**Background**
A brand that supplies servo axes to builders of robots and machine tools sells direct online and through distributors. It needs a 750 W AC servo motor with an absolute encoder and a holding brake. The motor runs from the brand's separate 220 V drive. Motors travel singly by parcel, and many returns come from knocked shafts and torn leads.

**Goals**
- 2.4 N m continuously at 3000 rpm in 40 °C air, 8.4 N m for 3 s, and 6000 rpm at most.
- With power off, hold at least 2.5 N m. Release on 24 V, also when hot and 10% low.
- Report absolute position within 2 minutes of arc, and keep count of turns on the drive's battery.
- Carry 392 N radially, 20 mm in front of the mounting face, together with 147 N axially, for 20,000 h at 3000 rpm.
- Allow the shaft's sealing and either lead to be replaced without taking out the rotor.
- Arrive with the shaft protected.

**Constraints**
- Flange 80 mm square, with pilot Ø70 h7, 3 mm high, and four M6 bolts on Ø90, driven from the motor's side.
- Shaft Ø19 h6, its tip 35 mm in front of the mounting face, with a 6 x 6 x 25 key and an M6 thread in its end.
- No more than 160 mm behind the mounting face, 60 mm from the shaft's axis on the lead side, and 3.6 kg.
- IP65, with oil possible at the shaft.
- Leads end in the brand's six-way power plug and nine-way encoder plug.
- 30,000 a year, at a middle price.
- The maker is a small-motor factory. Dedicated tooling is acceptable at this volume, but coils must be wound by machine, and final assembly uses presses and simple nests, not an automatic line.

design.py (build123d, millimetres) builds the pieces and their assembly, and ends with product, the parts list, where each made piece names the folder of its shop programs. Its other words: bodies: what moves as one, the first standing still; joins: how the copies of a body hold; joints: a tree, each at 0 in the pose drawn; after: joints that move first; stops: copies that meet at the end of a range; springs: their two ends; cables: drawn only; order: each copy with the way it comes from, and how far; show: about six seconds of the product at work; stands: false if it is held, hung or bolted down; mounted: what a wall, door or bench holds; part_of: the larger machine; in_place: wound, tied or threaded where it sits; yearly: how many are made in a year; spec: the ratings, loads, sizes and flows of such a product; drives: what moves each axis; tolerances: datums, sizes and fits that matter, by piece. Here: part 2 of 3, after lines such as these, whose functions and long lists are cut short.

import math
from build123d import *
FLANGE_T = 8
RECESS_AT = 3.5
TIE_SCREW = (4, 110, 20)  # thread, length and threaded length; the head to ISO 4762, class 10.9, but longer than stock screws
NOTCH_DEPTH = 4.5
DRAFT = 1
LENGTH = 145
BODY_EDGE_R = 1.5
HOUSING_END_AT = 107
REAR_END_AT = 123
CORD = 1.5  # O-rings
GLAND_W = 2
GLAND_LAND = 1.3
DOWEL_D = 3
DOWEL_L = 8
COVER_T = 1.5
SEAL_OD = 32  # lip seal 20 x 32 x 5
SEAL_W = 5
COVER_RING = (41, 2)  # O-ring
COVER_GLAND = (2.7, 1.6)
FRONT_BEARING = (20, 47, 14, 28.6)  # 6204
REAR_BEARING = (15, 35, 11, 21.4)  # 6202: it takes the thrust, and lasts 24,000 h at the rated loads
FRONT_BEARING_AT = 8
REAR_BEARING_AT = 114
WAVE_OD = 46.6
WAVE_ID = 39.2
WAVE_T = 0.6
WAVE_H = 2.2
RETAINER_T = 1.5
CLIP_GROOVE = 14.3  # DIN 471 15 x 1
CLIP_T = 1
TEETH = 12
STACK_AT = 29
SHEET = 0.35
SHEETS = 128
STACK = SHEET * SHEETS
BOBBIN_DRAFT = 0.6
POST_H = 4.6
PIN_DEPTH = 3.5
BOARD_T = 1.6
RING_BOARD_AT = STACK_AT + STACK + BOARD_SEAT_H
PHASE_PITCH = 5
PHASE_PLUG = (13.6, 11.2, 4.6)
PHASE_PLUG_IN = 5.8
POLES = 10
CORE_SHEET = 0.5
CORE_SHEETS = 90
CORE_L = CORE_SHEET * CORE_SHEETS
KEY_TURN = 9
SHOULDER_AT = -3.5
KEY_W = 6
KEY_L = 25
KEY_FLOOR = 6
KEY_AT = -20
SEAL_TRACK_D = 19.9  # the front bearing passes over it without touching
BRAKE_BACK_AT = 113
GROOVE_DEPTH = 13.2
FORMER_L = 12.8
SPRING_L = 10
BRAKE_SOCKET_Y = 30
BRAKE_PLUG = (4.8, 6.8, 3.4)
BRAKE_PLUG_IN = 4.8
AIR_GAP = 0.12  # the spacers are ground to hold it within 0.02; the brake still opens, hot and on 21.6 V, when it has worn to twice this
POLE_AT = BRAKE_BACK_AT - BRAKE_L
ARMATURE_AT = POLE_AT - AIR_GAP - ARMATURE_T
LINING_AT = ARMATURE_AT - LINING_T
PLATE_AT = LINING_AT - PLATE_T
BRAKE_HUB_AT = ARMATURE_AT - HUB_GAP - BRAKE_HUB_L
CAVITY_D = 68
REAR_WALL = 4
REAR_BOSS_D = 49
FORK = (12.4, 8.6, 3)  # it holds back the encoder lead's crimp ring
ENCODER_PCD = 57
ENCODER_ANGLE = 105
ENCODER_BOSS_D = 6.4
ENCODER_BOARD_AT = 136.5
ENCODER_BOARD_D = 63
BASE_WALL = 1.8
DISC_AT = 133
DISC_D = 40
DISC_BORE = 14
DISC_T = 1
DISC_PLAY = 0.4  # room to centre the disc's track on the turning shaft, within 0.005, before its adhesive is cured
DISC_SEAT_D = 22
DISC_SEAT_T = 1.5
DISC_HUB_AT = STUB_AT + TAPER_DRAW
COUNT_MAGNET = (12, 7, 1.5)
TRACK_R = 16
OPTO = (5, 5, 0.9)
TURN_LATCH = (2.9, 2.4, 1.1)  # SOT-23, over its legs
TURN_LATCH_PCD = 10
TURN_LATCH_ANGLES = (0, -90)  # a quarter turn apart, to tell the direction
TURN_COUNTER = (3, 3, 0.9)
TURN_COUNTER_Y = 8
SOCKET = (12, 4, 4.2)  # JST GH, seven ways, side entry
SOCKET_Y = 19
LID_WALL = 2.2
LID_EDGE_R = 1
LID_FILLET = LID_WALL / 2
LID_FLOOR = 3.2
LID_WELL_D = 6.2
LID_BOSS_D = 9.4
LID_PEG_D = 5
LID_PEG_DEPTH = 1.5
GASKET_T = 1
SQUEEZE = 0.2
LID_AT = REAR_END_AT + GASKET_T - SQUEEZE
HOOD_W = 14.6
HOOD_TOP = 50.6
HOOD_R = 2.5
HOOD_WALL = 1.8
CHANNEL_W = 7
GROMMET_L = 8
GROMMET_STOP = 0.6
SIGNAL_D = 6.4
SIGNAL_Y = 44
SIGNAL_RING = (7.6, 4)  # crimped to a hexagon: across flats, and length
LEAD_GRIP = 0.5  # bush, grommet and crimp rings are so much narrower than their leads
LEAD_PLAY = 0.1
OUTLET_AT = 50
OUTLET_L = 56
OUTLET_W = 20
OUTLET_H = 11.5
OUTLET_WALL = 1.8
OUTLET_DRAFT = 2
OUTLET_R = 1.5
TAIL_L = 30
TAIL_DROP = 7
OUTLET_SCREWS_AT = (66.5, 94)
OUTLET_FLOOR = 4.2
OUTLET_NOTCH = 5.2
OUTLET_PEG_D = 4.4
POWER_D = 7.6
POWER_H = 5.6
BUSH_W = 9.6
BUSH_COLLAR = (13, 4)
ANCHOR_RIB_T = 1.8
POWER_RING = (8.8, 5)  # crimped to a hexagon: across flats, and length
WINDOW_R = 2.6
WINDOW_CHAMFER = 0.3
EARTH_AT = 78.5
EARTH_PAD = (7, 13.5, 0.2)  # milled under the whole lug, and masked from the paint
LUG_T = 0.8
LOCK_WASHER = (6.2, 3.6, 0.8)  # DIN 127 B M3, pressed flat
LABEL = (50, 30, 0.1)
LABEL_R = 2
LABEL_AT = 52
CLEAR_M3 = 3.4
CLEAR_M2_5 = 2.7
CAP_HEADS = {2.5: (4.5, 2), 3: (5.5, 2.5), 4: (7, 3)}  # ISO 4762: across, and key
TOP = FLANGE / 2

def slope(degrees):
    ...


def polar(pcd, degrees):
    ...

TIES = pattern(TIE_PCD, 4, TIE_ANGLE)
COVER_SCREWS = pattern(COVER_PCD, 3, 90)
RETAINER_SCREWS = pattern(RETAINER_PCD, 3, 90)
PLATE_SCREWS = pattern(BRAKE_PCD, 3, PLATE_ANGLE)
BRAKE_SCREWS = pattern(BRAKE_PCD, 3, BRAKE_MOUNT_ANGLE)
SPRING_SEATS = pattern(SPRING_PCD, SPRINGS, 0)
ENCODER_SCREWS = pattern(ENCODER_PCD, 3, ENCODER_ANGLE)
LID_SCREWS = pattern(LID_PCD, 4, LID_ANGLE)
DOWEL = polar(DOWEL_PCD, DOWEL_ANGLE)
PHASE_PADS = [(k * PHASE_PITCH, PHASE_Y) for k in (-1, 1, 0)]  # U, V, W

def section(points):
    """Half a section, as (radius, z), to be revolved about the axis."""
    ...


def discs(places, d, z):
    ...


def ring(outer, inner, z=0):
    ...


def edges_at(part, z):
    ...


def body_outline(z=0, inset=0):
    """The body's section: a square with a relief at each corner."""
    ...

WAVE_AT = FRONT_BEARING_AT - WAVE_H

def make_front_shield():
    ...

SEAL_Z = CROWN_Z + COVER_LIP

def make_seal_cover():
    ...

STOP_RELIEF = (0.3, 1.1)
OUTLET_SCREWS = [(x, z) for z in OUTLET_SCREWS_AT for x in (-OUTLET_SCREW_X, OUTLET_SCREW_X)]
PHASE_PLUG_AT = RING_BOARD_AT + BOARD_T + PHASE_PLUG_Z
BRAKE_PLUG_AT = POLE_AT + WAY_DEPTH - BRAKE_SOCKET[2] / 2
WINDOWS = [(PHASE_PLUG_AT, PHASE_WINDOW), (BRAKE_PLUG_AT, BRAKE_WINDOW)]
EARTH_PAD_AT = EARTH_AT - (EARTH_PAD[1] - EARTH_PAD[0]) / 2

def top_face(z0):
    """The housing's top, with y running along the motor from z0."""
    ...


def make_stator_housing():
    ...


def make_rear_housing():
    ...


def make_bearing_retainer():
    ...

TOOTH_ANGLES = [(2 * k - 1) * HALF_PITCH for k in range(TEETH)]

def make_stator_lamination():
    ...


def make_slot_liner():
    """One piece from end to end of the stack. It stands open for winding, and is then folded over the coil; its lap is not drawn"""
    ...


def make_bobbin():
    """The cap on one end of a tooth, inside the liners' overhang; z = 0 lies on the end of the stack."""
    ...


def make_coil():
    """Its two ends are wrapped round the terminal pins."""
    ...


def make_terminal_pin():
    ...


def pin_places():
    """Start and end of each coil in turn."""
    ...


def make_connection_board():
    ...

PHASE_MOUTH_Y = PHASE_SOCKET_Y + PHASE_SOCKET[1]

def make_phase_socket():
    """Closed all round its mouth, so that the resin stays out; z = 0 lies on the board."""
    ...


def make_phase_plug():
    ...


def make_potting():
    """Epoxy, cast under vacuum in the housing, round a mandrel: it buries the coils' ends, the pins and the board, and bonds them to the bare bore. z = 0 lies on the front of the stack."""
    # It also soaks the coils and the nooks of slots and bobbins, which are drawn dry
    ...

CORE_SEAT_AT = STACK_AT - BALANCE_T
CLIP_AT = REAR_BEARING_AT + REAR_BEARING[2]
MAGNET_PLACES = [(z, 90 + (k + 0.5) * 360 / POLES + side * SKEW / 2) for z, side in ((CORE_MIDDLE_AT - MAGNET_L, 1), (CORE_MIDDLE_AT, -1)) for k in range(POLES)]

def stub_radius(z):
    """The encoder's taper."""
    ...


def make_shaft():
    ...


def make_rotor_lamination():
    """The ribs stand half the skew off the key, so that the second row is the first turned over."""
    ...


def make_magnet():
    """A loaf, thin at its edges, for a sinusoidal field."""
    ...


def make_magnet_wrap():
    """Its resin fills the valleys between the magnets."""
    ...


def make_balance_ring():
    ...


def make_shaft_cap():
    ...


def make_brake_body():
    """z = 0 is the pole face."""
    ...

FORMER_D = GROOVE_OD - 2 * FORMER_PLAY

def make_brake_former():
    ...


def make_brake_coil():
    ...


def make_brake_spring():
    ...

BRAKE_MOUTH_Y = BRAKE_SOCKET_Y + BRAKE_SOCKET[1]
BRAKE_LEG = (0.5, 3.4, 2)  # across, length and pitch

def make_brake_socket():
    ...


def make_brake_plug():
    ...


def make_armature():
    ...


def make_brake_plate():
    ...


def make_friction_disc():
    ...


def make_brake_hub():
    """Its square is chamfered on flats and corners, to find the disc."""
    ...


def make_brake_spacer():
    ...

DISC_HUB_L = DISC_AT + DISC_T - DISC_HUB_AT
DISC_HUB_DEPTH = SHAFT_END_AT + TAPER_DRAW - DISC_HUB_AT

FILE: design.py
DISC_HUB_R = (DISC_BORE - DISC_PLAY) / 2
DISC_HUB_BORE = [(stub_radius(DISC_HUB_AT) + 0.3, 0), *[(stub_radius(DISC_HUB_AT + z), z) for z in (0.3, DISC_HUB_DEPTH)]]
DISC_SEAT_Z = DISC_AT - DISC_HUB_AT
BASE_H = ENCODER_BOARD_AT - REAR_END_AT


def make_encoder_hub():
    seat, neck = DISC_SEAT_Z, DISC_HUB_R
    with BuildPart() as hub:
        revolve(section([
            (neck, 0), (neck, seat - DISC_SEAT_T), (DISC_SEAT_D / 2, seat - DISC_SEAT_T), (DISC_SEAT_D / 2, seat), (neck, seat),
            (neck, DISC_HUB_L - 0.3), (neck - 0.3, DISC_HUB_L), (CLEAR_M3 / 2, DISC_HUB_L), (CLEAR_M3 / 2, DISC_HUB_DEPTH), *reversed(DISC_HUB_BORE)]), Axis.Z)
    return hub.part


def make_code_disc():
    with BuildPart() as disc:
        extrude(ring(DISC_D, DISC_BORE), amount=DISC_T)
        chamfer(disc.edges().filter_by(GeomType.CIRCLE), 0.2)
    return disc.part


def make_count_magnet():
    with BuildPart() as magnet:
        extrude(ring(*COUNT_MAGNET[:2]), amount=COUNT_MAGNET[2])
    return magnet.part


def make_encoder_base():
    """A dust wall round the disc, piloted on the rear housing's boss, that carries the board."""
    bore = REAR_BOSS_D + 0.2
    with BuildPart() as base:
        with BuildSketch():
            Circle(bore / 2 + BASE_WALL + 0.3)
            with Locations(*ENCODER_SCREWS):
                Circle(ENCODER_BOSS_D / 2)
            with PolarLocations(ENCODER_PCD / 2 - ENCODER_BOSS_D / 2, 3, ENCODER_ANGLE):
                Rectangle(ENCODER_BOSS_D - 2, ENCODER_BOSS_D - 1.4)
        extrude(amount=BASE_H, taper=BOBBIN_DRAFT)
        extrude(discs([(0, 0)], bore, 0), amount=BASE_H, taper=-BOBBIN_DRAFT, mode=Mode.SUBTRACT)
        extrude(discs(ENCODER_SCREWS, CLEAR_M2_5, 0), amount=BASE_H, taper=-BOBBIN_DRAFT, mode=Mode.SUBTRACT)
    return base.part


def make_encoder_board():
    with BuildPart() as board:
        extrude(discs([(0, 0)], ENCODER_BOARD_D, 0), amount=BOARD_T)
        extrude(discs(ENCODER_SCREWS, CLEAR_M2_5, 0), amount=BOARD_T, mode=Mode.SUBTRACT)
    return board.part


def make_opto_sensor():
    with BuildPart() as sensor:
        Box(*OPTO, align=(Align.CENTER, Align.CENTER, Align.MAX))
    return sensor.part


def make_turn_latch():
    with BuildPart() as latch:
        Box(*TURN_LATCH, align=(Align.CENTER, Align.CENTER, Align.MIN))
    return latch.part


def make_turn_counter():
    with BuildPart() as counter:
        Box(*TURN_COUNTER, align=(Align.CENTER, Align.CENTER, Align.MIN))
    return counter.part


SOCKET_ROOM = (9.4, 3, 2.6)
SOCKET_AT = ENCODER_BOARD_AT + BOARD_T + SOCKET[2] / 2


def make_encoder_socket():
    with BuildPart() as socket:
        Box(*SOCKET, align=(Align.CENTER, Align.MAX, Align.MIN))
        with Locations((0, 0, SOCKET[2] / 2)):
            Box(*SOCKET_ROOM, align=(Align.CENTER, Align.MAX, Align.CENTER), mode=Mode.SUBTRACT)
    return socket.part


def make_board_plug():
    with BuildPart() as plug:
        Box(*SOCKET_ROOM, align=(Align.CENTER, Align.MAX, Align.CENTER))
        Box(SOCKET_ROOM[0] + 0.6, 2.7, SOCKET_ROOM[2] + 1, align=(Align.CENTER, Align.MIN, Align.CENTER))
    return plug.part


LID_L = LENGTH - LID_AT
LID_PEG_L = LID_AT - REAR_END_AT + LID_PEG_DEPTH


def grommet_outline():
    """Its shoulders lie on the cover's wall, and its tongue shuts the slot between them."""
    with BuildSketch() as outline:
        with Locations((0, TOP)):
            Rectangle(HOOD_W - 2 * HOOD_WALL, HOOD_TOP - HOOD_WALL - TOP, align=(Align.CENTER, Align.MIN))
            Rectangle(CHANNEL_W, LID_WALL, align=(Align.CENTER, Align.MAX))
        fillet(outline.vertices().group_by(Axis.Y)[-1], 1.5)
    return outline.sketch


def lead_way(width, low, high, depth):
    """A hollow for the lead's cores behind the grommet, from y = low to high."""
    with BuildPart() as way:
        with BuildSketch():
            with Locations((0, (low + high) / 2)):
                Rectangle(width, high - low)
        extrude(amount=depth, taper=DRAFT)
        fillet(way.edges() - edges_at(way, 0), LID_FILLET)
    return way.part


def lid_room():
    depth, ledge = LID_L - LID_WALL, HOOD_WALL + GROMMET_STOP
    with BuildPart() as room:
        extrude(body_outline(0, LID_WALL), amount=depth, taper=DRAFT)
        extrude(discs(LID_SCREWS, LID_BOSS_D, 0), amount=depth, taper=-DRAFT, mode=Mode.SUBTRACT)
        # The screws' bosses blend into the walls, and the walls into the end
        fillet(room.edges(Select.NEW).filter_by(lambda e: e.bounding_box().size.Z > depth / 2), BODY_EDGE_R)
        fillet(edges_at(room, depth), LID_FILLET)
        add(lead_way(HOOD_W - 2 * ledge, TOP + GROMMET_STOP, HOOD_TOP - ledge, depth))
        add(lead_way(CHANNEL_W, TOP - CHANNEL_W, SIGNAL_Y, depth))
        extrude(grommet_outline(), amount=GROMMET_L, taper=DRAFT)
    return room.part


def make_encoder_cover():
    with BuildPart() as cover:
        extrude(body_outline(), amount=LID_L, taper=DRAFT)
        with BuildSketch():
            with Locations((0, TOP)):
                RectangleRounded(HOOD_W, 2 * (HOOD_TOP - TOP), HOOD_R)
        extrude(amount=LID_L, taper=DRAFT)
        fillet(cover.faces().sort_by(Axis.Z)[-1].edges(), LID_EDGE_R)
        add(lid_room(), mode=Mode.SUBTRACT)
        # Pegs locate it and set the gasket's squeeze
        extrude(discs(LID_SCREWS, LID_PEG_D, 0), amount=-LID_PEG_L, taper=DRAFT)
        extrude(discs(LID_SCREWS, LID_WELL_D, LID_FLOOR), amount=LID_L, taper=-DRAFT, mode=Mode.SUBTRACT)
        extrude(discs(LID_SCREWS, 3.1, -LID_PEG_L), amount=LID_PEG_L + LID_FLOOR, taper=-DRAFT, mode=Mode.SUBTRACT)
    return cover.part


def make_cover_gasket():
    with BuildPart() as gasket:
        extrude(body_outline(), amount=GASKET_T)
        extrude(discs([(0, 0)], CAVITY_D, 0), amount=GASKET_T, mode=Mode.SUBTRACT)
        extrude(discs(LID_SCREWS, LID_PEG_D + 0.1, 0), amount=GASKET_T, mode=Mode.SUBTRACT)
    return gasket.part


def make_encoder_grommet():
    with BuildPart() as grommet:
        extrude(grommet_outline(), amount=GROMMET_L)
        extrude(discs([(0, SIGNAL_Y)], SIGNAL_D - LEAD_GRIP, 0), amount=GROMMET_L, mode=Mode.SUBTRACT)
        # A nest that keeps the lead's crimp ring from turning
        with BuildSketch():
            with Locations((0, SIGNAL_Y)):
                RegularPolygon(SIGNAL_RING[0] / 2, 6, major_radius=False)
        extrude(amount=REAR_END_AT + SIGNAL_RING[1] - LID_AT, mode=Mode.SUBTRACT)
    return grommet.part


def make_crimp_ring(size, lead):
    """As crimped on the lead's jacket."""
    with BuildPart() as crimp:
        with BuildSketch():
            RegularPolygon(size[0] / 2, 6, major_radius=False)
            Circle((lead - LEAD_GRIP) / 2, mode=Mode.SUBTRACT)
        extrude(amount=size[1])
    return crimp.part


# Power outlet: z is up from the housing's top, y runs to the rear from the outlet's front face

OUTLET_HOLES = [(x, z - OUTLET_AT) for x, z in OUTLET_SCREWS]
OUTLET_BASE = GASKET_T - SQUEEZE
ANCHOR_RIB_Y = OUTLET_WALL + BUSH_COLLAR[1] + 0.1
POWER_RING_Y = ANCHOR_RIB_Y + ANCHOR_RIB_T


def outlet_block(inset):
    """The block, or the room inside a wall of that thickness."""
    height = OUTLET_H - inset
    with BuildPart() as block:
        with BuildSketch():
            with Locations((0, OUTLET_L / 2)):
                RectangleRounded(OUTLET_W - 2 * inset, OUTLET_L - 2 * inset, OUTLET_R)
        extrude(amount=height, taper=OUTLET_DRAFT)
        with BuildSketch(Plane.YZ):
            Polygon((OUTLET_L - TAIL_L, height), (OUTLET_L, height - TAIL_DROP), (OUTLET_L, height), align=None)
        extrude(amount=OUTLET_W, both=True, mode=Mode.SUBTRACT)
        if not inset:
            fillet([e for e in block.edges() if e.bounding_box().min.Z > height - TAIL_DROP - 0.5], 0.8)
    return block.part


def bush_outline(width, y, grow=0):
    """An arch round the power lead that widens to its foot."""
    foot = width / 2 + POWER_H * slope(OUTLET_DRAFT)
    with BuildSketch(Plane.XZ.offset(-y)) as arch:
        with BuildLine():
            Polyline((-width / 2, POWER_H - OUTLET_BASE), (-foot, -grow), (foot, -grow), (width / 2, POWER_H - OUTLET_BASE))
            ThreePointArc((width / 2, POWER_H - OUTLET_BASE), (0, POWER_H - OUTLET_BASE + min(width, BUSH_W) / 2), (-width / 2, POWER_H - OUTLET_BASE))
        make_face()
    return arch.sketch


def outlet_room():
    with BuildPart() as room:
        add(outlet_block(OUTLET_WALL))
        extrude(discs(OUTLET_HOLES, OUTLET_NOTCH + 2.2, 0), amount=OUTLET_H, taper=-DRAFT, mode=Mode.SUBTRACT)
        # A rib backs the bush's collar, and holds back the lead's crimp ring; the front screws' bosses stop the ring the other way
        with BuildSketch(Plane.XY.offset(OUTLET_H)):
            with Locations((0, ANCHOR_RIB_Y + ANCHOR_RIB_T / 2)):
                Rectangle(OUTLET_W + 2, ANCHOR_RIB_T)
        extrude(amount=-OUTLET_H, taper=BOBBIN_DRAFT, mode=Mode.SUBTRACT)
        extrude(bush_outline(BUSH_W, -1), amount=-OUTLET_WALL - 2)
        extrude(bush_outline(POWER_D + LEAD_PLAY, ANCHOR_RIB_Y - 1), amount=-ANCHOR_RIB_T - 2)
    return room.part


def make_power_outlet():
    with BuildPart() as outlet:
        add(outlet_block(0))
        add(outlet_room(), mode=Mode.SUBTRACT)
        with BuildSketch(Plane.XY.offset(OUTLET_FLOOR)):
            with Locations(*[(x + math.copysign(OUTLET_NOTCH / 2, x), y) for x, y in OUTLET_HOLES]):
                SlotCenterToCenter(OUTLET_NOTCH, OUTLET_NOTCH)
        extrude(amount=OUTLET_H, taper=-DRAFT, mode=Mode.SUBTRACT)
        # Pegs bear on the housing and set the seal's squeeze
        extrude(discs(OUTLET_HOLES, OUTLET_PEG_D, 0), amount=-OUTLET_BASE, taper=DRAFT)
        extrude(discs(OUTLET_HOLES, CLEAR_M2_5, -OUTLET_BASE), amount=OUTLET_BASE + OUTLET_FLOOR, taper=-DRAFT, mode=Mode.SUBTRACT)
    return outlet.part


def make_outlet_seal():
    """A gasket under the outlet's rim, in one piece with the bush that grips the lead."""
    front, land = OUTLET_WALL + BUSH_COLLAR[1], 2 * WINDOW_CHAMFER + 0.2
    pad_y, window_y = EARTH_PAD_AT - (EARTH_PAD[1] + land) / 2 - OUTLET_AT, PHASE_PLUG_AT - OUTLET_AT
    with BuildPart() as seal:
        with BuildSketch():
            with Locations((0, OUTLET_L / 2)):
                RectangleRounded(OUTLET_W, OUTLET_L, OUTLET_R)
            for z, (width, length) in WINDOWS:
                with Locations((0, z - OUTLET_AT)):
                    RectangleRounded(width + land, length + land, WINDOW_R + land / 2, mode=Mode.SUBTRACT)
            with Locations((0, pad_y)):
                RectangleRounded(EARTH_PAD[0] + land, window_y - pad_y, EARTH_PAD[0] / 2, align=(Align.CENTER, Align.MIN), mode=Mode.SUBTRACT)
            with Locations(*OUTLET_HOLES):
                Circle((OUTLET_PEG_D + 0.1) / 2, mode=Mode.SUBTRACT)
        extrude(amount=GASKET_T)
        with Locations((0, 0, OUTLET_BASE)):
            add(extrude(bush_outline(BUSH_W, 0.3), amount=-OUTLET_WALL - 1, mode=Mode.PRIVATE))
            add(extrude(bush_outline(BUSH_COLLAR[0], OUTLET_WALL + 0.3), amount=0.4 - BUSH_COLLAR[1], mode=Mode.PRIVATE))
        with BuildSketch(Plane.XZ):
            with Locations((0, POWER_H)):
                Circle((POWER_D - LEAD_GRIP) / 2)
        extrude(amount=-front - 2, mode=Mode.SUBTRACT)
    return seal.part


def make_rating_label():
    with BuildPart() as label:
        with BuildSketch():
            RectangleRounded(*LABEL[:2], LABEL_R)
        extrude(amount=LABEL[2])
    return label.part


# Screws and bought parts


def screw(d, length, head):
    """The shank, from z = 0 down, under a head given as (radius, z)."""
    with BuildPart() as blank:
        revolve(section([(0, -length), (d * 0.39, -length), (d / 2, d * 0.12 - length), (d / 2, 0), *head, (0, head[-1][1])]), Axis.Z)
    return blank.part


def make_cap_screw(d, length):
    across, key = CAP_HEADS[d]
    with BuildPart() as cap:
        add(screw(d, length, [(across / 2, 0), (across / 2, 0.9 * d), (across / 2 - 0.1 * d, d)]))
        with BuildSketch(Plane.XY.offset(d)):
            RegularPolygon(key / 2, 6, major_radius=False)
        extrude(amount=-0.55 * d, mode=Mode.SUBTRACT)
    return cap.part


def make_tie_screw():
    return make_cap_screw(*TIE_SCREW[:2])


def make_button_screw(length):
    with BuildPart() as button:
        add(screw(3, length, [(2.85, 0), (2.85, 0.3), (2.2, 1.1), (1.3, 1.65)]))
        with BuildSketch(Plane.XY.offset(1.65)):
            RegularPolygon(1, 6, major_radius=False)
        extrude(amount=-1.1, mode=Mode.SUBTRACT)
    return button.part


def make_pan_screw(d, length):
    across, height = {2.5: (5, 2.1), 3: (5.6, 2.4)}[d]
    with BuildPart() as pan:
        add(screw(d, length, [(across / 2, 0), (across / 2, height)]))
        fillet(pan.faces().sort_by(Axis.Z)[-1].edges(), 0.55 * height)
        with BuildSketch(Plane.XZ):
            Polygon((-0.3 * across, height), (-0.1 * across, 0.4), (0.1 * across, 0.4), (0.3 * across, height), align=None)
        slot = extrude(amount=0.06 * across, both=True, mode=Mode.SUBTRACT)
        add(slot.rotate(Axis.Z, 90), mode=Mode.SUBTRACT)
    return pan.part


def make_dowel():
    r = DOWEL_D / 2
    with BuildPart() as dowel:
        revolve(section([(0, 0), (r - 0.3, 0), (r, 0.3), (r, DOWEL_L - 0.3), (r - 0.3, DOWEL_L), (0, DOWEL_L)]), Axis.Z)
    return dowel.part


def ball_track(size):
    """Radius of the balls' circle, and of a ball."""
    return (size[0] + size[1]) / 4, (size[1] - size[0]) * 0.15


def make_inner_ring(size):
    bore, _, width, land = size
    with BuildPart() as inner:
        revolve(section([(bore / 2 + 0.5, 0), (land / 2, 0), (land / 2, width), (bore / 2 + 0.5, width), (bore / 2, width - 0.5), (bore / 2, 0.5)]), Axis.Z)
        pitch, ball = ball_track(size)
        with Locations((0, 0, width / 2)):
            Torus(pitch, ball + 0.03, mode=Mode.SUBTRACT)
    return inner.part


def make_outer_ring(size):
    """With the balls and both shields."""
    _, outside, width, land = size
    r, gap, lip = outside / 2, land / 2 + 0.1, outside * 0.42
    with BuildPart() as outer:
        revolve(section([(gap, 0.4), (lip, 0.4), (lip, 0), (r - 0.5, 0), (r, 0.5), (r, width - 0.5), (r - 0.5, width), (lip, width), (lip, width - 0.4), (gap, width - 0.4)]), Axis.Z)
        with Locations((0, 0, width / 2)):
            Torus(*ball_track(size))
    return outer.part


def make_lip_seal():
    """Its open side, with the spring, lies at z = SEAL_W; that side is fitted outward, toward the oil."""
    r, h, w = SEAL_TRACK_D / 2, (SEAL_OD - SEAL_TRACK_D) / 2, SEAL_W
    case = [(0.93, 0), (1, 0.1), (1, 0.9), (0.93, 1), (0.76, 1), (0.72, 0.95), (0.72, 0.28)]
    lip = [(0.3, 0.28), (0.25, 0.42), (0.3, 0.56), (0.3, 0.76), (0.36, 0.8), (0.36, 0.88), (0.3, 0.95), (0.23, 0.95), (0, 0.72), (0.205, 0.28), (0.22, 0)]
    with BuildPart() as seal:
        revolve(section([*[(r + a * h, b * w) for a, b in case], *[(r + a * w, b * w) for a, b in lip]]), Axis.Z)
        with Locations((0, 0, 0.66 * w)):
            Torus(r + 0.34 * w, 0.07 * w)  # garter spring
    return seal.part


def make_o_ring(bore, cord=CORD):
    with BuildPart() as o_ring:
        Torus((bore + cord) / 2, cord / 2)
    return o_ring.part


def make_wave_washer():
    wave, turns = (WAVE_H - WAVE_T) / 2, range(0, 360, 10)
    rims = [Edge.make_spline([(*polar(d, a), wave + wave * math.cos(math.radians(3 * a))) for a in turns], periodic=True) for d in (WAVE_ID, WAVE_OD)]
    with BuildPart() as washer:
        extrude(Face.make_surface_from_curves(*rims), amount=WAVE_T, dir=(0, 0, 1))
    return washer.part


def make_circlip():
    inner, back, lug, gap, eye = CLIP_GROOVE / 2, 2.2, 3.6, 3.3, 1.7
    with BuildPart() as clip:
        with BuildSketch():
            with Locations((0, 0.2 * back)):
                Circle(inner + 0.8 * back)
            with Locations((0, -0.6 * inner)):
                Rectangle(gap + 4 * eye, inner + lug, align=(Align.CENTER, Align.MAX))
            Circle(inner + lug, mode=Mode.INTERSECT)
            Circle(inner, mode=Mode.SUBTRACT)
            Rectangle(gap, inner + 2 * lug, align=(Align.CENTER, Align.MAX), mode=Mode.SUBTRACT)
            with Locations(*[(side * (gap / 2 + eye), -inner - 1.3) for side in (-1, 1)]):
                Circle(eye / 2, mode=Mode.SUBTRACT)
        extrude(amount=CLIP_T)
    return clip.part


def make_key():
    with BuildPart() as key:
        with BuildSketch():
            SlotOverall(KEY_L, KEY_W)
        extrude(amount=KEY_W)
        chamfer(key.edges().filter_by(Plane.XY), 0.3)
    return key.part


LUG_BARREL = (3, 4.5, 9)  # across, and from and to where it lies


def make_earth_lug():
    across, start, end = LUG_BARREL
    with BuildPart() as lug:
        with BuildSketch():
            Circle(2.75)
            Rectangle(across - 0.6, start + 1, align=(Align.CENTER, Align.MAX))
            Circle(1.6, mode=Mode.SUBTRACT)
        extrude(amount=LUG_T)
        with BuildSketch(Plane.XZ.offset(start)):
            with Locations((0, across / 2)):
                Circle(across / 2)
                Circle(0.85, mode=Mode.SUBTRACT)
        extrude(amount=end - start)
    return lug.part


def make_lock_washer():
    outside, bore, thickness = LOCK_WASHER
    with BuildPart() as washer:
        extrude(ring(outside, bore), amount=thickness)
        with Locations(Location((outside / 2, 0, thickness / 2), (30, 0, 0))):
            Box(outside / 2, 0.25, 4 * thickness, mode=Mode.SUBTRACT)
    return washer.part


# The plugs have z from the face where the lead enters to the mating end.
PLUG_PITCH = 4.2
POWER_PLUG = (13.8, 9.6, 10)
SILO_L = 9.6


def make_power_plug():
    with BuildPart() as plug:
        Box(*POWER_PLUG, align=(Align.CENTER, Align.CENTER, Align.MIN))
        with BuildSketch(Plane.XY.offset(POWER_PLUG[2])):
            with GridLocations(PLUG_PITCH, PLUG_PITCH, 3, 2):
                RectangleRounded(3.7, 3.7, 0.6)
        extrude(amount=SILO_L)
        with BuildSketch():
            with GridLocations(PLUG_PITCH, PLUG_PITCH, 3, 2):
                Circle(1.2)
        extrude(amount=POWER_PLUG[2] + SILO_L, mode=Mode.SUBTRACT)
        # Latch
        with BuildSketch(Plane.YZ):
            Polygon((4.8, 7), (6.4, 7), (7.2, 2), (8.4, 2), (7.6, 17), (5.4, 17), (5.4, 15.5), (6.4, 15), (6.4, 9), (4.8, 9), align=None)
        extrude(amount=1.8, both=True)
    return plug.part


HOOD = (19, 12.6, 18)
NOSE = (14, 12, 1.5)
CONTACT_L = 9
HOOD_SEAM = 0.3


def make_encoder_plug():
    side = HOOD[1] / 2
    with BuildPart() as plug:
        Box(*HOOD, align=(Align.CENTER, Align.CENTER, Align.MIN))
        chamfer(plug.edges(), 0.3)
        # Grip ribs on the latch's side
        with Locations(*[(0, side, z) for z in (3, 6.5, 9, 11.5, 14)]):
            Box(HOOD[0] - 3, 0.8, 1)
        # The seams of the hood's two shells, and of the lid on the latch's side
        with Locations((0, -1, 0), (0, side - 1.6, 0)):
            Box(HOOD[0], HOOD_SEAM, 2 * HOOD_SEAM, mode=Mode.SUBTRACT)
        with GridLocations(HOOD[0], 0, 2, 1):
            with Locations((0, -1, 0), (0, side - 1.6, 0)):
                Box(2 * HOOD_SEAM, HOOD_SEAM, HOOD[2], align=(Align.CENTER, Align.CENTER, Align.MIN), mode=Mode.SUBTRACT)
        # The cradle that clamps the lead
        with BuildSketch() as cradle:
            with Locations((0, 1)):
                Rectangle(SIGNAL_D + 4, SIGNAL_D + 1)
            fillet(cradle.vertices().group_by(Axis.Y)[-1], 3.5)
            Circle(SIGNAL_D / 2 + 0.6, mode=Mode.SUBTRACT)
        extrude(amount=2, mode=Mode.SUBTRACT)
        extrude(discs([(0, 0)], SIGNAL_D + 0.2, 0), amount=4, mode=Mode.SUBTRACT)
        with Locations((0, 0, HOOD[2])):
            Box(*NOSE, align=(Align.CENTER, Align.CENTER, Align.MIN))
        with BuildSketch(Plane.XY.offset(HOOD[2] + NOSE[2])):
            with GridLocations(PLUG_PITCH, 3.8, 3, 3):
                Rectangle(3, 3)
        extrude(amount=-CONTACT_L, mode=Mode.SUBTRACT)
        # Latch: an arch with a thumb tab
        with BuildSketch(Plane.XY.offset(HOOD[2] - 2)):
            with Locations((0, side + 1.2)):
                Rectangle(6.2, 3.4)
                Rectangle(4.4, 1.8, mode=Mode.SUBTRACT)
        extrude(amount=2)
        with BuildSketch(Plane.ZX.offset(side + 2.1)):
            with Locations((HOOD[2] + 2.5, 0)):
                RectangleRounded(9, 5.4, 2)
        extrude(amount=0.8)
    return plug.part



MOTOR = Plane((0, 0, TOP), x_dir=(-1, 0, 0), z_dir=(0, 1, 0)).location
OVER = Rot(0, 180, 0)
ENCODER_PLUG = Pos(100, -35, 23.9) * Rot(-139, 35, -25)
POWER_PLUG_PLACE = Pos(124, 18, POWER_PLUG[1] / 2) * Rot(0, 0, -25) * Rot(90, 180, 0)


def at(z, place=(0, 0), turn=0):
    return MOTOR * Pos(*place, z) * Rot(0, 0, turn)


def on_rotor(z, turn=0):
    return at(z, turn=KEY_TURN + turn)


def on_top(z, x=0, height=0):
    return MOTOR * top_face(z).location * Pos(x, 0, height)


def names(piece, count):
    return [f"{piece}-{k + 1}" for k in range(count)]


if __name__ == "__main__":
    stator_lamination, rotor_lamination, bobbin, coil, pin = make_stator_lamination(), make_rotor_lamination(), make_bobbin(), make_coil(), make_terminal_pin()

    magnet, balance_ring, spring, spacer, dowel = make_magnet(), make_balance_ring(), make_brake_spring(), make_brake_spacer(), make_dowel()
    tie_screw, cover_screw, outlet_screw, encoder_screw = make_tie_screw(), make_pan_screw(2.5, 6), make_cap_screw(2.5, 8), make_pan_screw(2.5, 20)
    m3x10, plate_screw, retainer_screw = make_cap_screw(3, 10), make_button_screw(16), make_button_screw(6)
    liner, turn_latch = make_slot_liner(), make_turn_latch()
    assembly = Compound(children=[
        at(0) * make_front_shield(),  # Front shield-1
        at(RECESS_AT) * make_seal_cover(),  # Seal cover-1
        at(RECESS_AT + SEAL_Z + SEAL_W) * OVER * make_lip_seal(),  # Lip seal-1
        at(RECESS_AT - COVER_GLAND[1] / 2) * make_o_ring(*COVER_RING),  # Cover O-ring-1
        *[at(RECESS_AT - COVER_T, p) * OVER * cover_screw for p in COVER_SCREWS],  # Cover screw
        *[at(NOTCH_DEPTH, p) * OVER * tie_screw for p in TIES],  # Tie screw
        at(WAVE_AT) * make_wave_washer(),  # Wave washer-1
        at(FRONT_BEARING_AT) * make_outer_ring(FRONT_BEARING),  # Front bearing outer-1
        at(FRONT_BEARING_AT) * make_inner_ring(FRONT_BEARING),  # Front bearing inner-1
        at(FLANGE_T + GLAND_LAND + GLAND_W / 2) * make_o_ring(70.5),  # Front O-ring-1
        at(FLANGE_T) * make_stator_housing(),  # Stator housing-1
        *[at(z - DOWEL_L / 2, DOWEL) * dowel for z in (FLANGE_T, HOUSING_END_AT)],  # Dowel
        *[at(STACK_AT + k * SHEET) * stator_lamination for k in range(SHEETS)],  # Stator lamination
        *[at(STACK_AT + STACK, turn=a) * bobbin for a in TOOTH_ANGLES],  # Bobbin
        *[at(STACK_AT, turn=a) * Rot(180, 0, 0) * bobbin for a in TOOTH_ANGLES],  # Bobbin
        *[at(STACK_AT + STACK / 2, turn=a) * Rot(side, 0, 0) * liner for a in TOOTH_ANGLES for side in (0, 180)],  # Slot liner
        *[at(STACK_AT, turn=a) * coil for a in TOOTH_ANGLES],  # Coil
        *[at(STACK_AT + STACK + POST_H - PIN_DEPTH, (p.X, p.Y)) * pin for p in pin_places()],  # Terminal pin
        at(RING_BOARD_AT) * make_connection_board(),  # Connection board-1
        at(RING_BOARD_AT + BOARD_T) * make_phase_socket(),  # Phase socket-1
        at(PHASE_PLUG_AT, (0, PHASE_MOUTH_Y - PHASE_PLUG_IN)) * make_phase_plug(),  # Phase plug-1
        at(STACK_AT) * make_potting(),  # Potting-1
        on_rotor(0) * make_shaft(),  # Shaft-1
        on_rotor(KEY_AT) * Plane.ZX.offset(KEY_FLOOR).location * make_key(),  # Key-1
        on_rotor(SHOULDER_AT) * make_shaft_cap(),  # Shaft cap-1
        *[on_rotor(z) * balance_ring for z in (CORE_SEAT_AT, STACK_AT + CORE_L)],  # Balance ring
        *[on_rotor(STACK_AT + k * CORE_SHEET) * rotor_lamination for k in range(CORE_SHEETS // 2)],  # Rotor lamination
        *[on_rotor(STACK_AT + (k + 1) * CORE_SHEET) * OVER * rotor_lamination for k in range(CORE_SHEETS // 2, CORE_SHEETS)],  # Rotor lamination
        *[on_rotor(z, a) * magnet for z, a in MAGNET_PLACES],  # Magnet
        on_rotor(STACK_AT) * make_magnet_wrap(),  # Magnet wrap-1
        on_rotor(BRAKE_HUB_AT) * make_brake_hub(),  # Brake hub-1
        on_rotor(LINING_AT) * make_friction_disc(),  # Friction disc-1
        at(PLATE_AT) * make_brake_plate(),  # Brake plate-1
        at(ARMATURE_AT) * make_armature(),  # Armature-1
        at(POLE_AT) * make_brake_body(),  # Brake magnet body-1
        at(POLE_AT + GROOVE_DEPTH - FORMER_L) * make_brake_former(),  # Brake former-1
        at(POLE_AT + GROOVE_DEPTH - FORMER_L) * make_brake_coil(),  # Brake coil-1
        at(BRAKE_PLUG_AT) * make_brake_socket(),  # Brake socket-1
        at(BRAKE_PLUG_AT, (0, BRAKE_MOUTH_Y - BRAKE_PLUG_IN)) * make_brake_plug(),  # Brake plug-1
        *[at(POLE_AT - AIR_GAP, p) * spring for p in SPRING_SEATS],  # Brake spring
        *[at(LINING_AT, p) * spacer for p in PLATE_SCREWS],  # Brake spacer
        *[at(PLATE_AT, p) * OVER * plate_screw for p in PLATE_SCREWS],  # Plate screw
        *[at(BRAKE_BACK_AT + REAR_WALL, p) * m3x10 for p in BRAKE_SCREWS],  # Brake screw
        at(HOUSING_END_AT) * make_rear_housing(),  # Rear housing-1
        at(HOUSING_END_AT - GLAND_LAND - GLAND_W / 2) * make_o_ring(71.5),  # Rear O-ring-1
        at(REAR_BEARING_AT) * make_outer_ring(REAR_BEARING),  # Rear bearing outer-1
        at(REAR_BEARING_AT) * make_inner_ring(REAR_BEARING),  # Rear bearing inner-1
        at(CLIP_AT) * make_bearing_retainer(),  # Bearing retainer-1
        *[at(CLIP_AT + RETAINER_T, p) * retainer_screw for p in RETAINER_SCREWS],  # Retainer screw
        on_rotor(CLIP_AT) * make_circlip(),  # Circlip-1
        on_rotor(DISC_HUB_AT) * make_encoder_hub(),  # Encoder hub-1
        on_rotor(DISC_AT) * make_code_disc(),  # Code disc-1
        on_rotor(DISC_AT + DISC_T) * make_count_magnet(),  # Count magnet-1
        on_rotor(DISC_AT + DISC_T) * make_button_screw(8),  # Hub screw-1
        at(REAR_END_AT) * make_encoder_base(),  # Encoder base-1
        at(ENCODER_BOARD_AT) * make_encoder_board(),  # Encoder board-1
        at(ENCODER_BOARD_AT, (0, -TRACK_R)) * make_opto_sensor(),  # Opto sensor-1
        *[at(ENCODER_BOARD_AT + BOARD_T, polar(TURN_LATCH_PCD, a), a) * turn_latch for a in TURN_LATCH_ANGLES],  # Turn latch
        at(ENCODER_BOARD_AT + BOARD_T, (0, TURN_COUNTER_Y)) * make_turn_counter(),  # Turn counter-1
        at(ENCODER_BOARD_AT + BOARD_T, (0, SOCKET_Y)) * make_encoder_socket(),  # Encoder socket-1
        at(SOCKET_AT, (0, SOCKET_Y)) * make_board_plug(),  # Board plug-1
        *[at(ENCODER_BOARD_AT + BOARD_T, p) * encoder_screw for p in ENCODER_SCREWS],  # Encoder screw
        at(REAR_END_AT) * make_cover_gasket(),  # Cover gasket-1
        at(LID_AT) * make_encoder_cover(),  # Encoder cover-1
        at(LID_AT) * make_encoder_grommet(),  # Encoder grommet-1
        at(REAR_END_AT, (0, SIGNAL_Y)) * make_crimp_ring(SIGNAL_RING, SIGNAL_D),  # Encoder lead ring-1
        *[at(LID_AT + LID_FLOOR, p) * m3x10 for p in LID_SCREWS],  # Encoder cover screw
        on_top(OUTLET_AT) * make_outlet_seal(),  # Outlet seal-1
        at(OUTLET_AT + POWER_RING_Y, (0, TOP + POWER_H)) * make_crimp_ring(POWER_RING, POWER_D),  # Power lead ring-1
        on_top(OUTLET_AT, height=OUTLET_BASE) * make_power_outlet(),  # Power outlet-1
        *[on_top(z, x, OUTLET_BASE + OUTLET_FLOOR) * outlet_screw for x, z in OUTLET_SCREWS],  # Outlet screw
        on_top(EARTH_AT, height=-EARTH_PAD[2]) * make_earth_lug(),  # Earth lug-1
        on_top(EARTH_AT, height=LUG_T - EARTH_PAD[2]) * make_lock_washer(),  # Lock washer-1
        on_top(EARTH_AT, height=LUG_T - EARTH_PAD[2] + LOCK_WASHER[2]) * make_pan_screw(3, 5),  # Earth screw-1
        Plane((TOP, LABEL_AT, TOP), x_dir=(0, 1, 0), z_dir=(1, 0, 0)).location * make_rating_label(),  # Rating label-1
        POWER_PLUG_PLACE * make_power_plug(),  # Power plug-1
        ENCODER_PLUG * make_encoder_plug(),  # Encoder plug-1
    ])


def spot(x, y, z):
    """A point of the motor, in the product's frame."""
    return [round(v, 2) for v in (MOTOR * Pos(x, y, z)).position]


def heading(x, y, z):
    """A direction of the motor, in the product's frame."""
    return [-x, z, y]


def on_plug(plug, x, y, z):
    """A point of a plug, and the way into it."""
    return [round(v, 2) for v in (plug * Pos(x, y, z)).position], [round(v, 3) for v in Plane(plug).z_dir]


def run(d, finish, *points):
    """A cable through points, each a place, or a place and a heading."""
    return {"d": d, "finish": finish, "through": [["frame", *(p if isinstance(p, tuple) else [p])] for p in points]}


def made(folder, material, finish, **more):
    return {"folder": folder, "material": material, "finish": finish, **more}


def bought(name, material, finish, grams, **more):
    return {"bought": name, "material": material, "finish": finish, "grams": grams, **more}


def steps(copies, way, travel):
    return [{"put": [copy], "from": way, "travel": travel} for copy in copies]


def put(copies, way, travel):
    return {"put": copies, "from": way, "travel": travel}


FRONT, REAR, UP, DOWN = [0, -1, 0], [0, 1, 0], [0, 0, 1], [0, 0, -1]
KEY_WAY = [math.sin(math.radians(KEY_TURN)), 0, math.cos(math.radians(KEY_TURN))]
STATOR_SHEETS, ROTOR_SHEETS = names("Stator lamination", SHEETS), names("Rotor lamination", CORE_SHEETS)
BOBBINS, COILS, PINS, MAGNETS = names("Bobbin", 2 * TEETH), names("Coil", TEETH), names("Terminal pin", 2 * TEETH), names("Magnet", 2 * POLES)
LINERS = names("Slot liner", 2 * TEETH)
BLACK_SCREW = "blackened steel"

# The power lead's cores: colour, diameter, and place in the jacket
CORES = [("red", 1.6, (-2.1, 0)), ("white", 1.6, (2.1, 0)), ("black", 1.6, (0, 0)), ("green", 1.6, (0, -2.1)), ("brown", 1, (-1.1, 1.9)), ("blue", 1, (1.1, 1.9))]
PLUG_WAYS = [(-1, -0.5), (1, -0.5), (0, 0.5), (0, -0.5), (-1, 0.5), (1, 0.5)]
POWER_Y = TOP + POWER_H
JACKET_AT = OUTLET_AT + POWER_RING_Y + POWER_RING[1] + 1.5
JACKET_BARE = 14
LOOP_PCD = 69
LOOP_AT = LID_AT + GROMMET_L + 2.7


def core(k, *points):
    """A core from the end of the jacket on to the points."""
    colour, d, (x, y) = CORES[k]
    return run(d, f"{colour} plastic", (spot(x, POWER_Y + y, JACKET_AT), REAR), *points)


def between_bosses(k):
    x, y = CORES[k][2]
    return spot(x, POWER_Y + y, OUTLET_SCREWS_AT[0] + 3), REAR


def phase_core(k):
    """Over the earth screw, and down into its plug."""
    x, back = PHASE_PADS[k][0], PHASE_MOUTH_Y - PHASE_PLUG_IN + PHASE_PLUG[1]
    return core(k, between_bosses(k), (spot(x, POWER_Y, PHASE_PLUG_AT - 5), REAR), (spot(x, back, PHASE_PLUG_AT), DOWN))


def brake_core(k, side):
    """Between the phases' cores and the rear bosses, and down into its plug."""
    x, back = side * BRAKE_LEG[2] / 2, BRAKE_MOUTH_Y - BRAKE_PLUG_IN + BRAKE_PLUG[1]
    return core(k, between_bosses(k), (spot(side * PHASE_PITCH / 2, POWER_Y + 1, PHASE_PLUG_AT - 5), REAR), (spot(x, TOP + 3.5, BRAKE_PLUG_AT - 4), REAR), (spot(x, back, BRAKE_PLUG_AT), DOWN))


def brake_tail(side):
    x = side * BRAKE_LEG[2] / 2
    return run(0.3, "copper", (spot(x, (FORMER_D - 1) / 2, BRAKE_PLUG_AT), UP), (spot(x, BRAKE_SOCKET_Y - BRAKE_LEG[1], BRAKE_PLUG_AT), UP))


def signal_core(k, colour):
    """From the grommet to the board's plug, with a loop beside the board that lets the cover come off."""
    side = 0.75 * (k - 3)
    out, turn = polar(LOOP_PCD + 2 * side, 72), polar(LOOP_PCD + 2 * side, 60)
    along = heading(*polar(2, 72 - 90), 0)
    return run(0.7, f"{colour} plastic", (spot(side, SIGNAL_Y, LID_AT + GROMMET_L), REAR), (spot(side, TOP - 0.5, LOOP_AT), DOWN), (spot(*out, LOOP_AT), along),
               (spot(*turn, (LOOP_AT + SOCKET_AT) / 2), REAR), (spot(*out, SOCKET_AT), [-v for v in along]), (spot(1.25 * (3 - k), SOCKET_Y + 2.7, SOCKET_AT), DOWN))


product = {
    "name": "AC servo motor, 80 mm frame, 750 W, with brake",
    "yearly": 30000,
    "pieces": {
        "Front shield": made("front_shield", "aluminium A380", "aluminium", inside="black paint"),  # all faces that stay as cast are black, the flange's edges too
        "Seal cover": made("seal_cover", "aluminium A380", "black paint"),
        "Stator housing": made("stator_housing", "aluminium 6063-T6", "black paint"),
        "Rear housing": made("rear_housing", "aluminium A380", "black paint"),
        "Tie screw": made("tie_screw", "bolt steel 23MnB4", BLACK_SCREW),
        "Bearing retainer": made("bearing_retainer", "steel DC01", "zinc steel"),
        "Stator lamination": made("stator_lamination", "electrical steel M270-35A", "steel"),
        "Bobbin": made("bobbin", "PBT-GF30 V0", "black plastic"),
        "Terminal pin": made("terminal_pin", "brass C260", "tin"),
        "Connection board": made("connection_board", "FR4", "green"),
        "Shaft": made("shaft", "steel C45", "bright steel"),
        "Rotor lamination": made("rotor_lamination", "electrical steel M400-50A", "steel"),
        "Balance ring": made("balance_ring", "brass C260", "brass"),
        "Shaft cap": made("shaft_cap", "LDPE", "#0f72aa plastic", flexible=True),  # its soft wall gives at the ribs
        "Brake magnet body": made("brake_body", "cold-heading steel C10C", "zinc steel"),
        "Brake former": made("brake_former", "PBT-GF30 V0", "white plastic"),
        "Brake spring": made("brake_spring", "spring steel", "bright steel"),
        "Armature": made("armature", "steel DC01", "blackened steel"),
        "Brake plate": made("brake_plate", "steel DC01", "blackened steel"),
        "Friction disc": made("friction_disc", "bakelite", "#5a4632 plastic"),
        "Brake hub": made("brake_hub", "free-cutting steel 11SMnPb30", "bright steel"),
        "Brake spacer": made("brake_spacer", "cold-heading steel C10C", "bright steel"),
        "Encoder hub": made("encoder_hub", "aluminium 6061-T6", "aluminium"),
        "Encoder base": made("encoder_base", "PBT-GF30", "dark grey plastic"),
        "Encoder board": made("encoder_board", "FR4", "green"),
        "Encoder cover": made("encoder_cover", "PA6-GF30 V0", "black plastic"),
        "Cover gasket": made("cover_gasket", "rubber NBR", "black rubber"),
        "Encoder grommet": made("encoder_grommet", "rubber NBR", "black rubber"),
        "Power outlet": made("power_outlet", "PA6-GF30 V0", "black plastic"),
        "Outlet seal": made("outlet_seal", "rubber NBR", "black rubber"),
        "Rating label": made("rating_label", "PET", "light grey plastic"),
        "Coil": bought("enamelled copper wire 0.9 mm, grade 2, class 200, 39 turns, 0.13 ohm", "copper", "copper", 27),
        "Slot liner": bought("aramid slot paper 0.2 mm, class H, cut and folded from the roll", "aramid paper", "#e6dcc0 plastic", 0.3),
        "Brake coil": bought("enamelled copper wire 0.236 mm, 1040 turns, 56 ohm, 24 V 10.3 W", "copper", "copper", 55),
        "Potting": bought("two-part filled epoxy potting resin, class F", "epoxy", "clear", 70),
        "Magnet": bought("sintered NdFeB arc magnet N45SH, 9.9 x 3 x 22.4, nickel plated", "NdFeB", "nickel", 4.1),
        "Magnet wrap": bought("aramid tape band, wound wet with epoxy", "aramid fabric", "#c8a43c plastic", 6),
        "Front bearing outer": {"bought": "BEARING 6204"},
        "Front bearing inner": {"bought": "BEARING 6204"},
        "Rear bearing outer": {"bought": "BEARING 6202"},
        "Rear bearing inner": {"bought": "BEARING 6202"},
        "Wave washer": bought("wave spring washer for bearing 6204, 46.6 x 39.2 x 0.6, 3.4 high, 90 N at 2.2", "spring steel", "bright steel", 2.3, flexible=True),
        "Circlip": bought("shaft circlip DIN 471 15 x 1, groove 14.3 x 1.1", "spring steel", "blackened spring steel", 0.7, flexible=True),
        "Key": bought("parallel key DIN6885 A 6 x 6 x 25, steel C45", "steel C45", "bright steel", 6.7),
        "Lip seal": bought("rotary shaft seal 20 x 32 x 5, type A, fkm", "rubber", "black rubber", 5),
        "Cover O-ring": {"bought": "ORING 41x2"},
        "Front O-ring": {"bought": "ORING 70.5x1.5"},
        "Rear O-ring": {"bought": "ORING 71.5x1.5"},
        "Dowel": {"bought": "ISO2338 3x8"},
        "Cover screw": {"bought": "ISO7045 M2.5x6", "finish": BLACK_SCREW},
        "Plate screw": {"bought": "ISO7380 M3x16"},
        "Brake screw": {"bought": "ISO4762 M3x10"},
        "Retainer screw": {"bought": "ISO7380 M3x6"},
        "Hub screw": {"bought": "ISO7380 M3x8"},
        "Encoder screw": {"bought": "ISO7045 M2.5x20"},
        "Encoder cover screw": {"bought": "ISO4762 M3x10", "finish": BLACK_SCREW},
        "Outlet screw": {"bought": "ISO4762 M2.5x8", "finish": BLACK_SCREW},
        "Earth screw": {"bought": "ISO7045 M3x5"},
        "Lock washer": bought("spring lock washer M3, DIN 127 B, 3.1 x 6.2 x 0.8", "zinc steel", "zinc steel", 0.11),
        "Earth lug": bought("bare crimp ring terminal 0.5-1.5 mm2, M3", "copper", "tin", 0.35),
        "Code disc": bought("chrome-on-glass absolute code disc 40 x 14 x 1", "glass", "chrome", 2.8),
        "Count magnet": bought("ring magnet 12 x 7 x 1.5, magnetised across", "NdFeB", "nickel", 0.8),
        "Opto sensor": bought("iC-Haus iC-PZ2656 reflective absolute encoder sensor with LED, optoQFN32 5 x 5, 5 V 50 mA", "epoxy", "black plastic", 0.1),
        "Turn latch": bought("low-power TMR magnetic latch, SOT-23, 1.8-5.5 V, 1.5 uA, 1 kHz, switches within 3 mT, 125 C", "epoxy", "black plastic", 0.01),
        "Turn counter": bought("Microchip ATtiny1616 microcontroller, VQFN20 3 x 3, 1.8-5.5 V", "epoxy", "black plastic", 0.03),
        "Encoder socket": bought("JST GH socket SM07B-GHS-TB, 7 ways", "PA6", "white plastic", 0.3),
        "Board plug": bought("JST GH plug GHR-07V-S, 7 ways", "PA6", "white plastic", 0.2),
        "Phase socket": bought("keyed right-angle board socket for potting, 3 ways at 5 mm, 600 V 10 A, 125 C", "PA6", "white plastic", 1.2),
        "Phase plug": bought("keyed crimp plug with friction lock, 3 ways at 5 mm, 600 V 10 A, 125 C", "PA6", "white plastic", 1),
        "Brake socket": bought("JST PH socket B2B-PH-K-S, 2 ways, 2 A", "PA6", "white plastic", 0.15),
        "Brake plug": bought("JST PH plug PHR-2, 2 ways, 2 A", "PA6", "white plastic", 0.1),
        "Power lead ring": bought("cable strain-relief crimp ferrule 9.2 x 7.8 x 5", "brass C260", "tin", 1),
        "Encoder lead ring": bought("cable strain-relief crimp ferrule 8 x 6.6 x 4", "brass C260", "tin", 0.6),
        "Power plug": bought("Mini-Fit power plug with latch, 6 ways, 600 V 9 A", "PA6", "black plastic", 4),
        "Encoder plug": bought("Mini-Universal encoder plug with hood and latch, 9 ways", "PA6", "black plastic", 10),
    },
    "bodies": {
        "frame": ["Stator housing-1"],
        "rotor": ["Shaft-1", "Key-1", "Shaft cap-1", *names("Balance ring", 2), *ROTOR_SHEETS, *MAGNETS, "Magnet wrap-1", "Front bearing inner-1", "Rear bearing inner-1",
                  "Circlip-1", "Brake hub-1", "Friction disc-1", "Encoder hub-1", "Code disc-1", "Count magnet-1", "Hub screw-1"],
        "armature": ["Armature-1"],
    },
    # Every screw but the earth screw is set with thread-locker, which is not listed
    "joins": [
        *[[a, b, "glue"] for sheets in (STATOR_SHEETS, ROTOR_SHEETS) for a, b in zip(sheets, sheets[1:])],  # the sheet's bonding varnish
        *[[sheet, "Stator housing-1", "press"] for sheet in STATOR_SHEETS[math.ceil(STOP_RELIEF[1] / SHEET):]],  # the shrink fit
        *[[pin, BOBBINS[k // 2], "press"] for k, pin in enumerate(PINS)],
        *[[pin, COILS[k // 2], "solder"] for k, pin in enumerate(PINS)],
        *[[pin, "Connection board-1", "solder"] for pin in PINS],
        ["Phase socket-1", "Connection board-1", "solder"],
        *[["Potting-1", copy, "glue"] for copy in (STATOR_SHEETS[0], STATOR_SHEETS[-1], "Stator housing-1", "Connection board-1", *COILS, *LINERS)],
        *[[sheet, "Shaft-1", "glue"] for sheet in ROTOR_SHEETS],  # retaining compound takes up the key's play
        *[["Magnet wrap-1", magnet, "glue"] for magnet in MAGNETS],  # the magnets are also glued to the core, across all its sheets; only the wrap is listed
        *[[copy, "Shaft-1", "press"] for copy in (*names("Balance ring", 2), "Brake hub-1", "Front bearing inner-1", "Rear bearing inner-1", "Key-1", "Shaft cap-1")],
        *[[dowel, "Stator housing-1", "press"] for dowel in names("Dowel", 2)],
        ["Lip seal-1", "Seal cover-1", "press"],
        ["Rear bearing outer-1", "Rear housing-1", "glue"],
        ["Encoder grommet-1", "Encoder cover-1", "glue"],
        ["Brake former-1", "Brake magnet body-1", "glue"],  # the coil is potted in its groove; the resin is not drawn
        ["Brake socket-1", "Brake magnet body-1", "glue"],
        ["Code disc-1", "Encoder hub-1", "glue"],
        ["Count magnet-1", "Encoder hub-1", "glue"],
        ["Opto sensor-1", "Encoder board-1", "solder"],
        *[[copy, "Encoder board-1", "solder"] for copy in (*names("Turn latch", 2), "Turn counter-1")],
        ["Encoder socket-1", "Encoder board-1", "solder"],
        # The plugs' contacts grip, and latches that are not drawn lock them
        ["Board plug-1", "Encoder socket-1", "press"], ["Phase plug-1", "Phase socket-1", "press"], ["Brake plug-1", "Brake socket-1", "press"],
        ["Rating label-1", "Stator housing-1", "glue"],
    ],
    "joints": [
        {"name": "shaft", "type": "hinge", "on": "frame", "moves": "rotor", "at": spot(0, 0, 0), "axis": REAR, "after": {"brake": AIR_GAP}},
        # The coil opens it with 595 N; at 115 C on 21.6 V with 490 N, or 259 N across a worn gap of 0.24. It is not listed as a drive
        {"name": "brake", "type": "slide", "on": "frame", "moves": "armature", "at": spot(0, 0, ARMATURE_AT), "axis": REAR, "range": [0, AIR_GAP]},
    ],
    "stops": [
        {"joint": "brake", "at": 0, "between": ["Armature-1", "Friction disc-1"]},
        {"joint": "brake", "at": AIR_GAP, "between": ["Armature-1", "Brake magnet body-1"]},
    ],
    "springs": [{"copy": f"Brake spring-{k + 1}", "from": ["frame", spot(*p, POLE_AT - AIR_GAP + SPRING_L)], "to": ["armature", spot(*p, POLE_AT - AIR_GAP)]} for k, p in enumerate(SPRING_SEATS)],
    "drives": [
        # 0.48 N m/A, 0.5 ohm a phase; 3000 rpm rated, 6000 at most. At its rating it loses 80 W: in air of 40 C the frame reaches 85 C, the winding 100 C.
        {"joint": "shaft", "by": ["Stator lamination-20", "Magnet-1"], "rated": 2.4, "peak": 8.4, "speed": 36000, "brake": True},
    ],
    # Supply: the drive, the brake's relay with its suppressor, and the stop button stand in a cabinet of their own.
    #   U, V, W: the drive's inverter, 220 V class, 5.1 A rated and 20.6 A peak for 3 s; power plug, three 20 AWG cores, phase plug, connection board, coils in star.
    #   Earth: power plug, 20 AWG core, ring lug on the housing's milled, unpainted pad.
    #   Brake: 24 V 0.43 A through the relay; power plug, two 24 AWG cores, brake plug, brake coil. A stop cuts the inverter and this rail, and the springs hold.
    #   Encoder: 5 V 0.1 A, an RS-485 pair, a 3.6 V battery pair and the shield; encoder plug, seven 28 AWG cores, board plug, encoder board.
    #   Turn count: with the drive off, the battery pair feeds the two latches and the counter.
    #   Overheating: the drive's overload model guards the winding, and the encoder reports its own temperature.
    "cables": [
        run(POWER_D, "black rubber", (spot(0, POWER_Y, JACKET_AT), FRONT), (spot(0, POWER_Y, OUTLET_AT), FRONT), [5, 23, 86], [14, -6.5, 83.5], [23.5, -23.5, 70.5], [32.5, -39, 56.5],
            [42, -55.5, 42], [52.5, -65, 25.5], [67, -60, 8.5], [81.5, -48, 4.2], [98, -24.5, 4.2], on_plug(POWER_PLUG_PLACE, 0, 0, -JACKET_BARE)),
        *[run(d, f"{colour} plastic", on_plug(POWER_PLUG_PLACE, x, y, -JACKET_BARE), on_plug(POWER_PLUG_PLACE, u * PLUG_PITCH, v * PLUG_PITCH, 2)) for (colour, d, (x, y)), (u, v) in zip(CORES, PLUG_WAYS)],
        *[phase_core(k) for k in range(3)],
        core(3, (spot(0, TOP - EARTH_PAD[2] + LUG_BARREL[0] / 2, EARTH_AT - LUG_BARREL[2] + 1), REAR)),
        brake_core(4, -1), brake_core(5, 1), brake_tail(-1), brake_tail(1),
        run(SIGNAL_D, "black rubber", (spot(0, SIGNAL_Y, LID_AT + GROMMET_L), FRONT), (spot(0, SIGNAL_Y, REAR_END_AT - FORK[2]), FRONT), [1, 106, 89.5], [5, 94, 93.5], [11, 81, 95], [15, 50, 87], [17, 20.5, 83.7],
            [24.5, -6, 82.7], [33, -19, 73.5], [46, -33.5, 62], [61, -47, 54], [77, -52, 46.5], [88.5, -48, 38], on_plug(ENCODER_PLUG, 0, 0, 2)),
        *[signal_core(k, colour) for k, colour in enumerate(("red", "black", "white", "blue", "brown", "grey", "green"))],
    ],
    # The sheets are bonded into stacks before they go on, the stator is wound while its chain lies open, and plugs and rings are crimped to their leads; all are listed as plain moves
    "order": [
        {"group": "ring board", "steps": [{"put": ["Connection board-1"]}, put(["Phase socket-1"], REAR, 10)]},
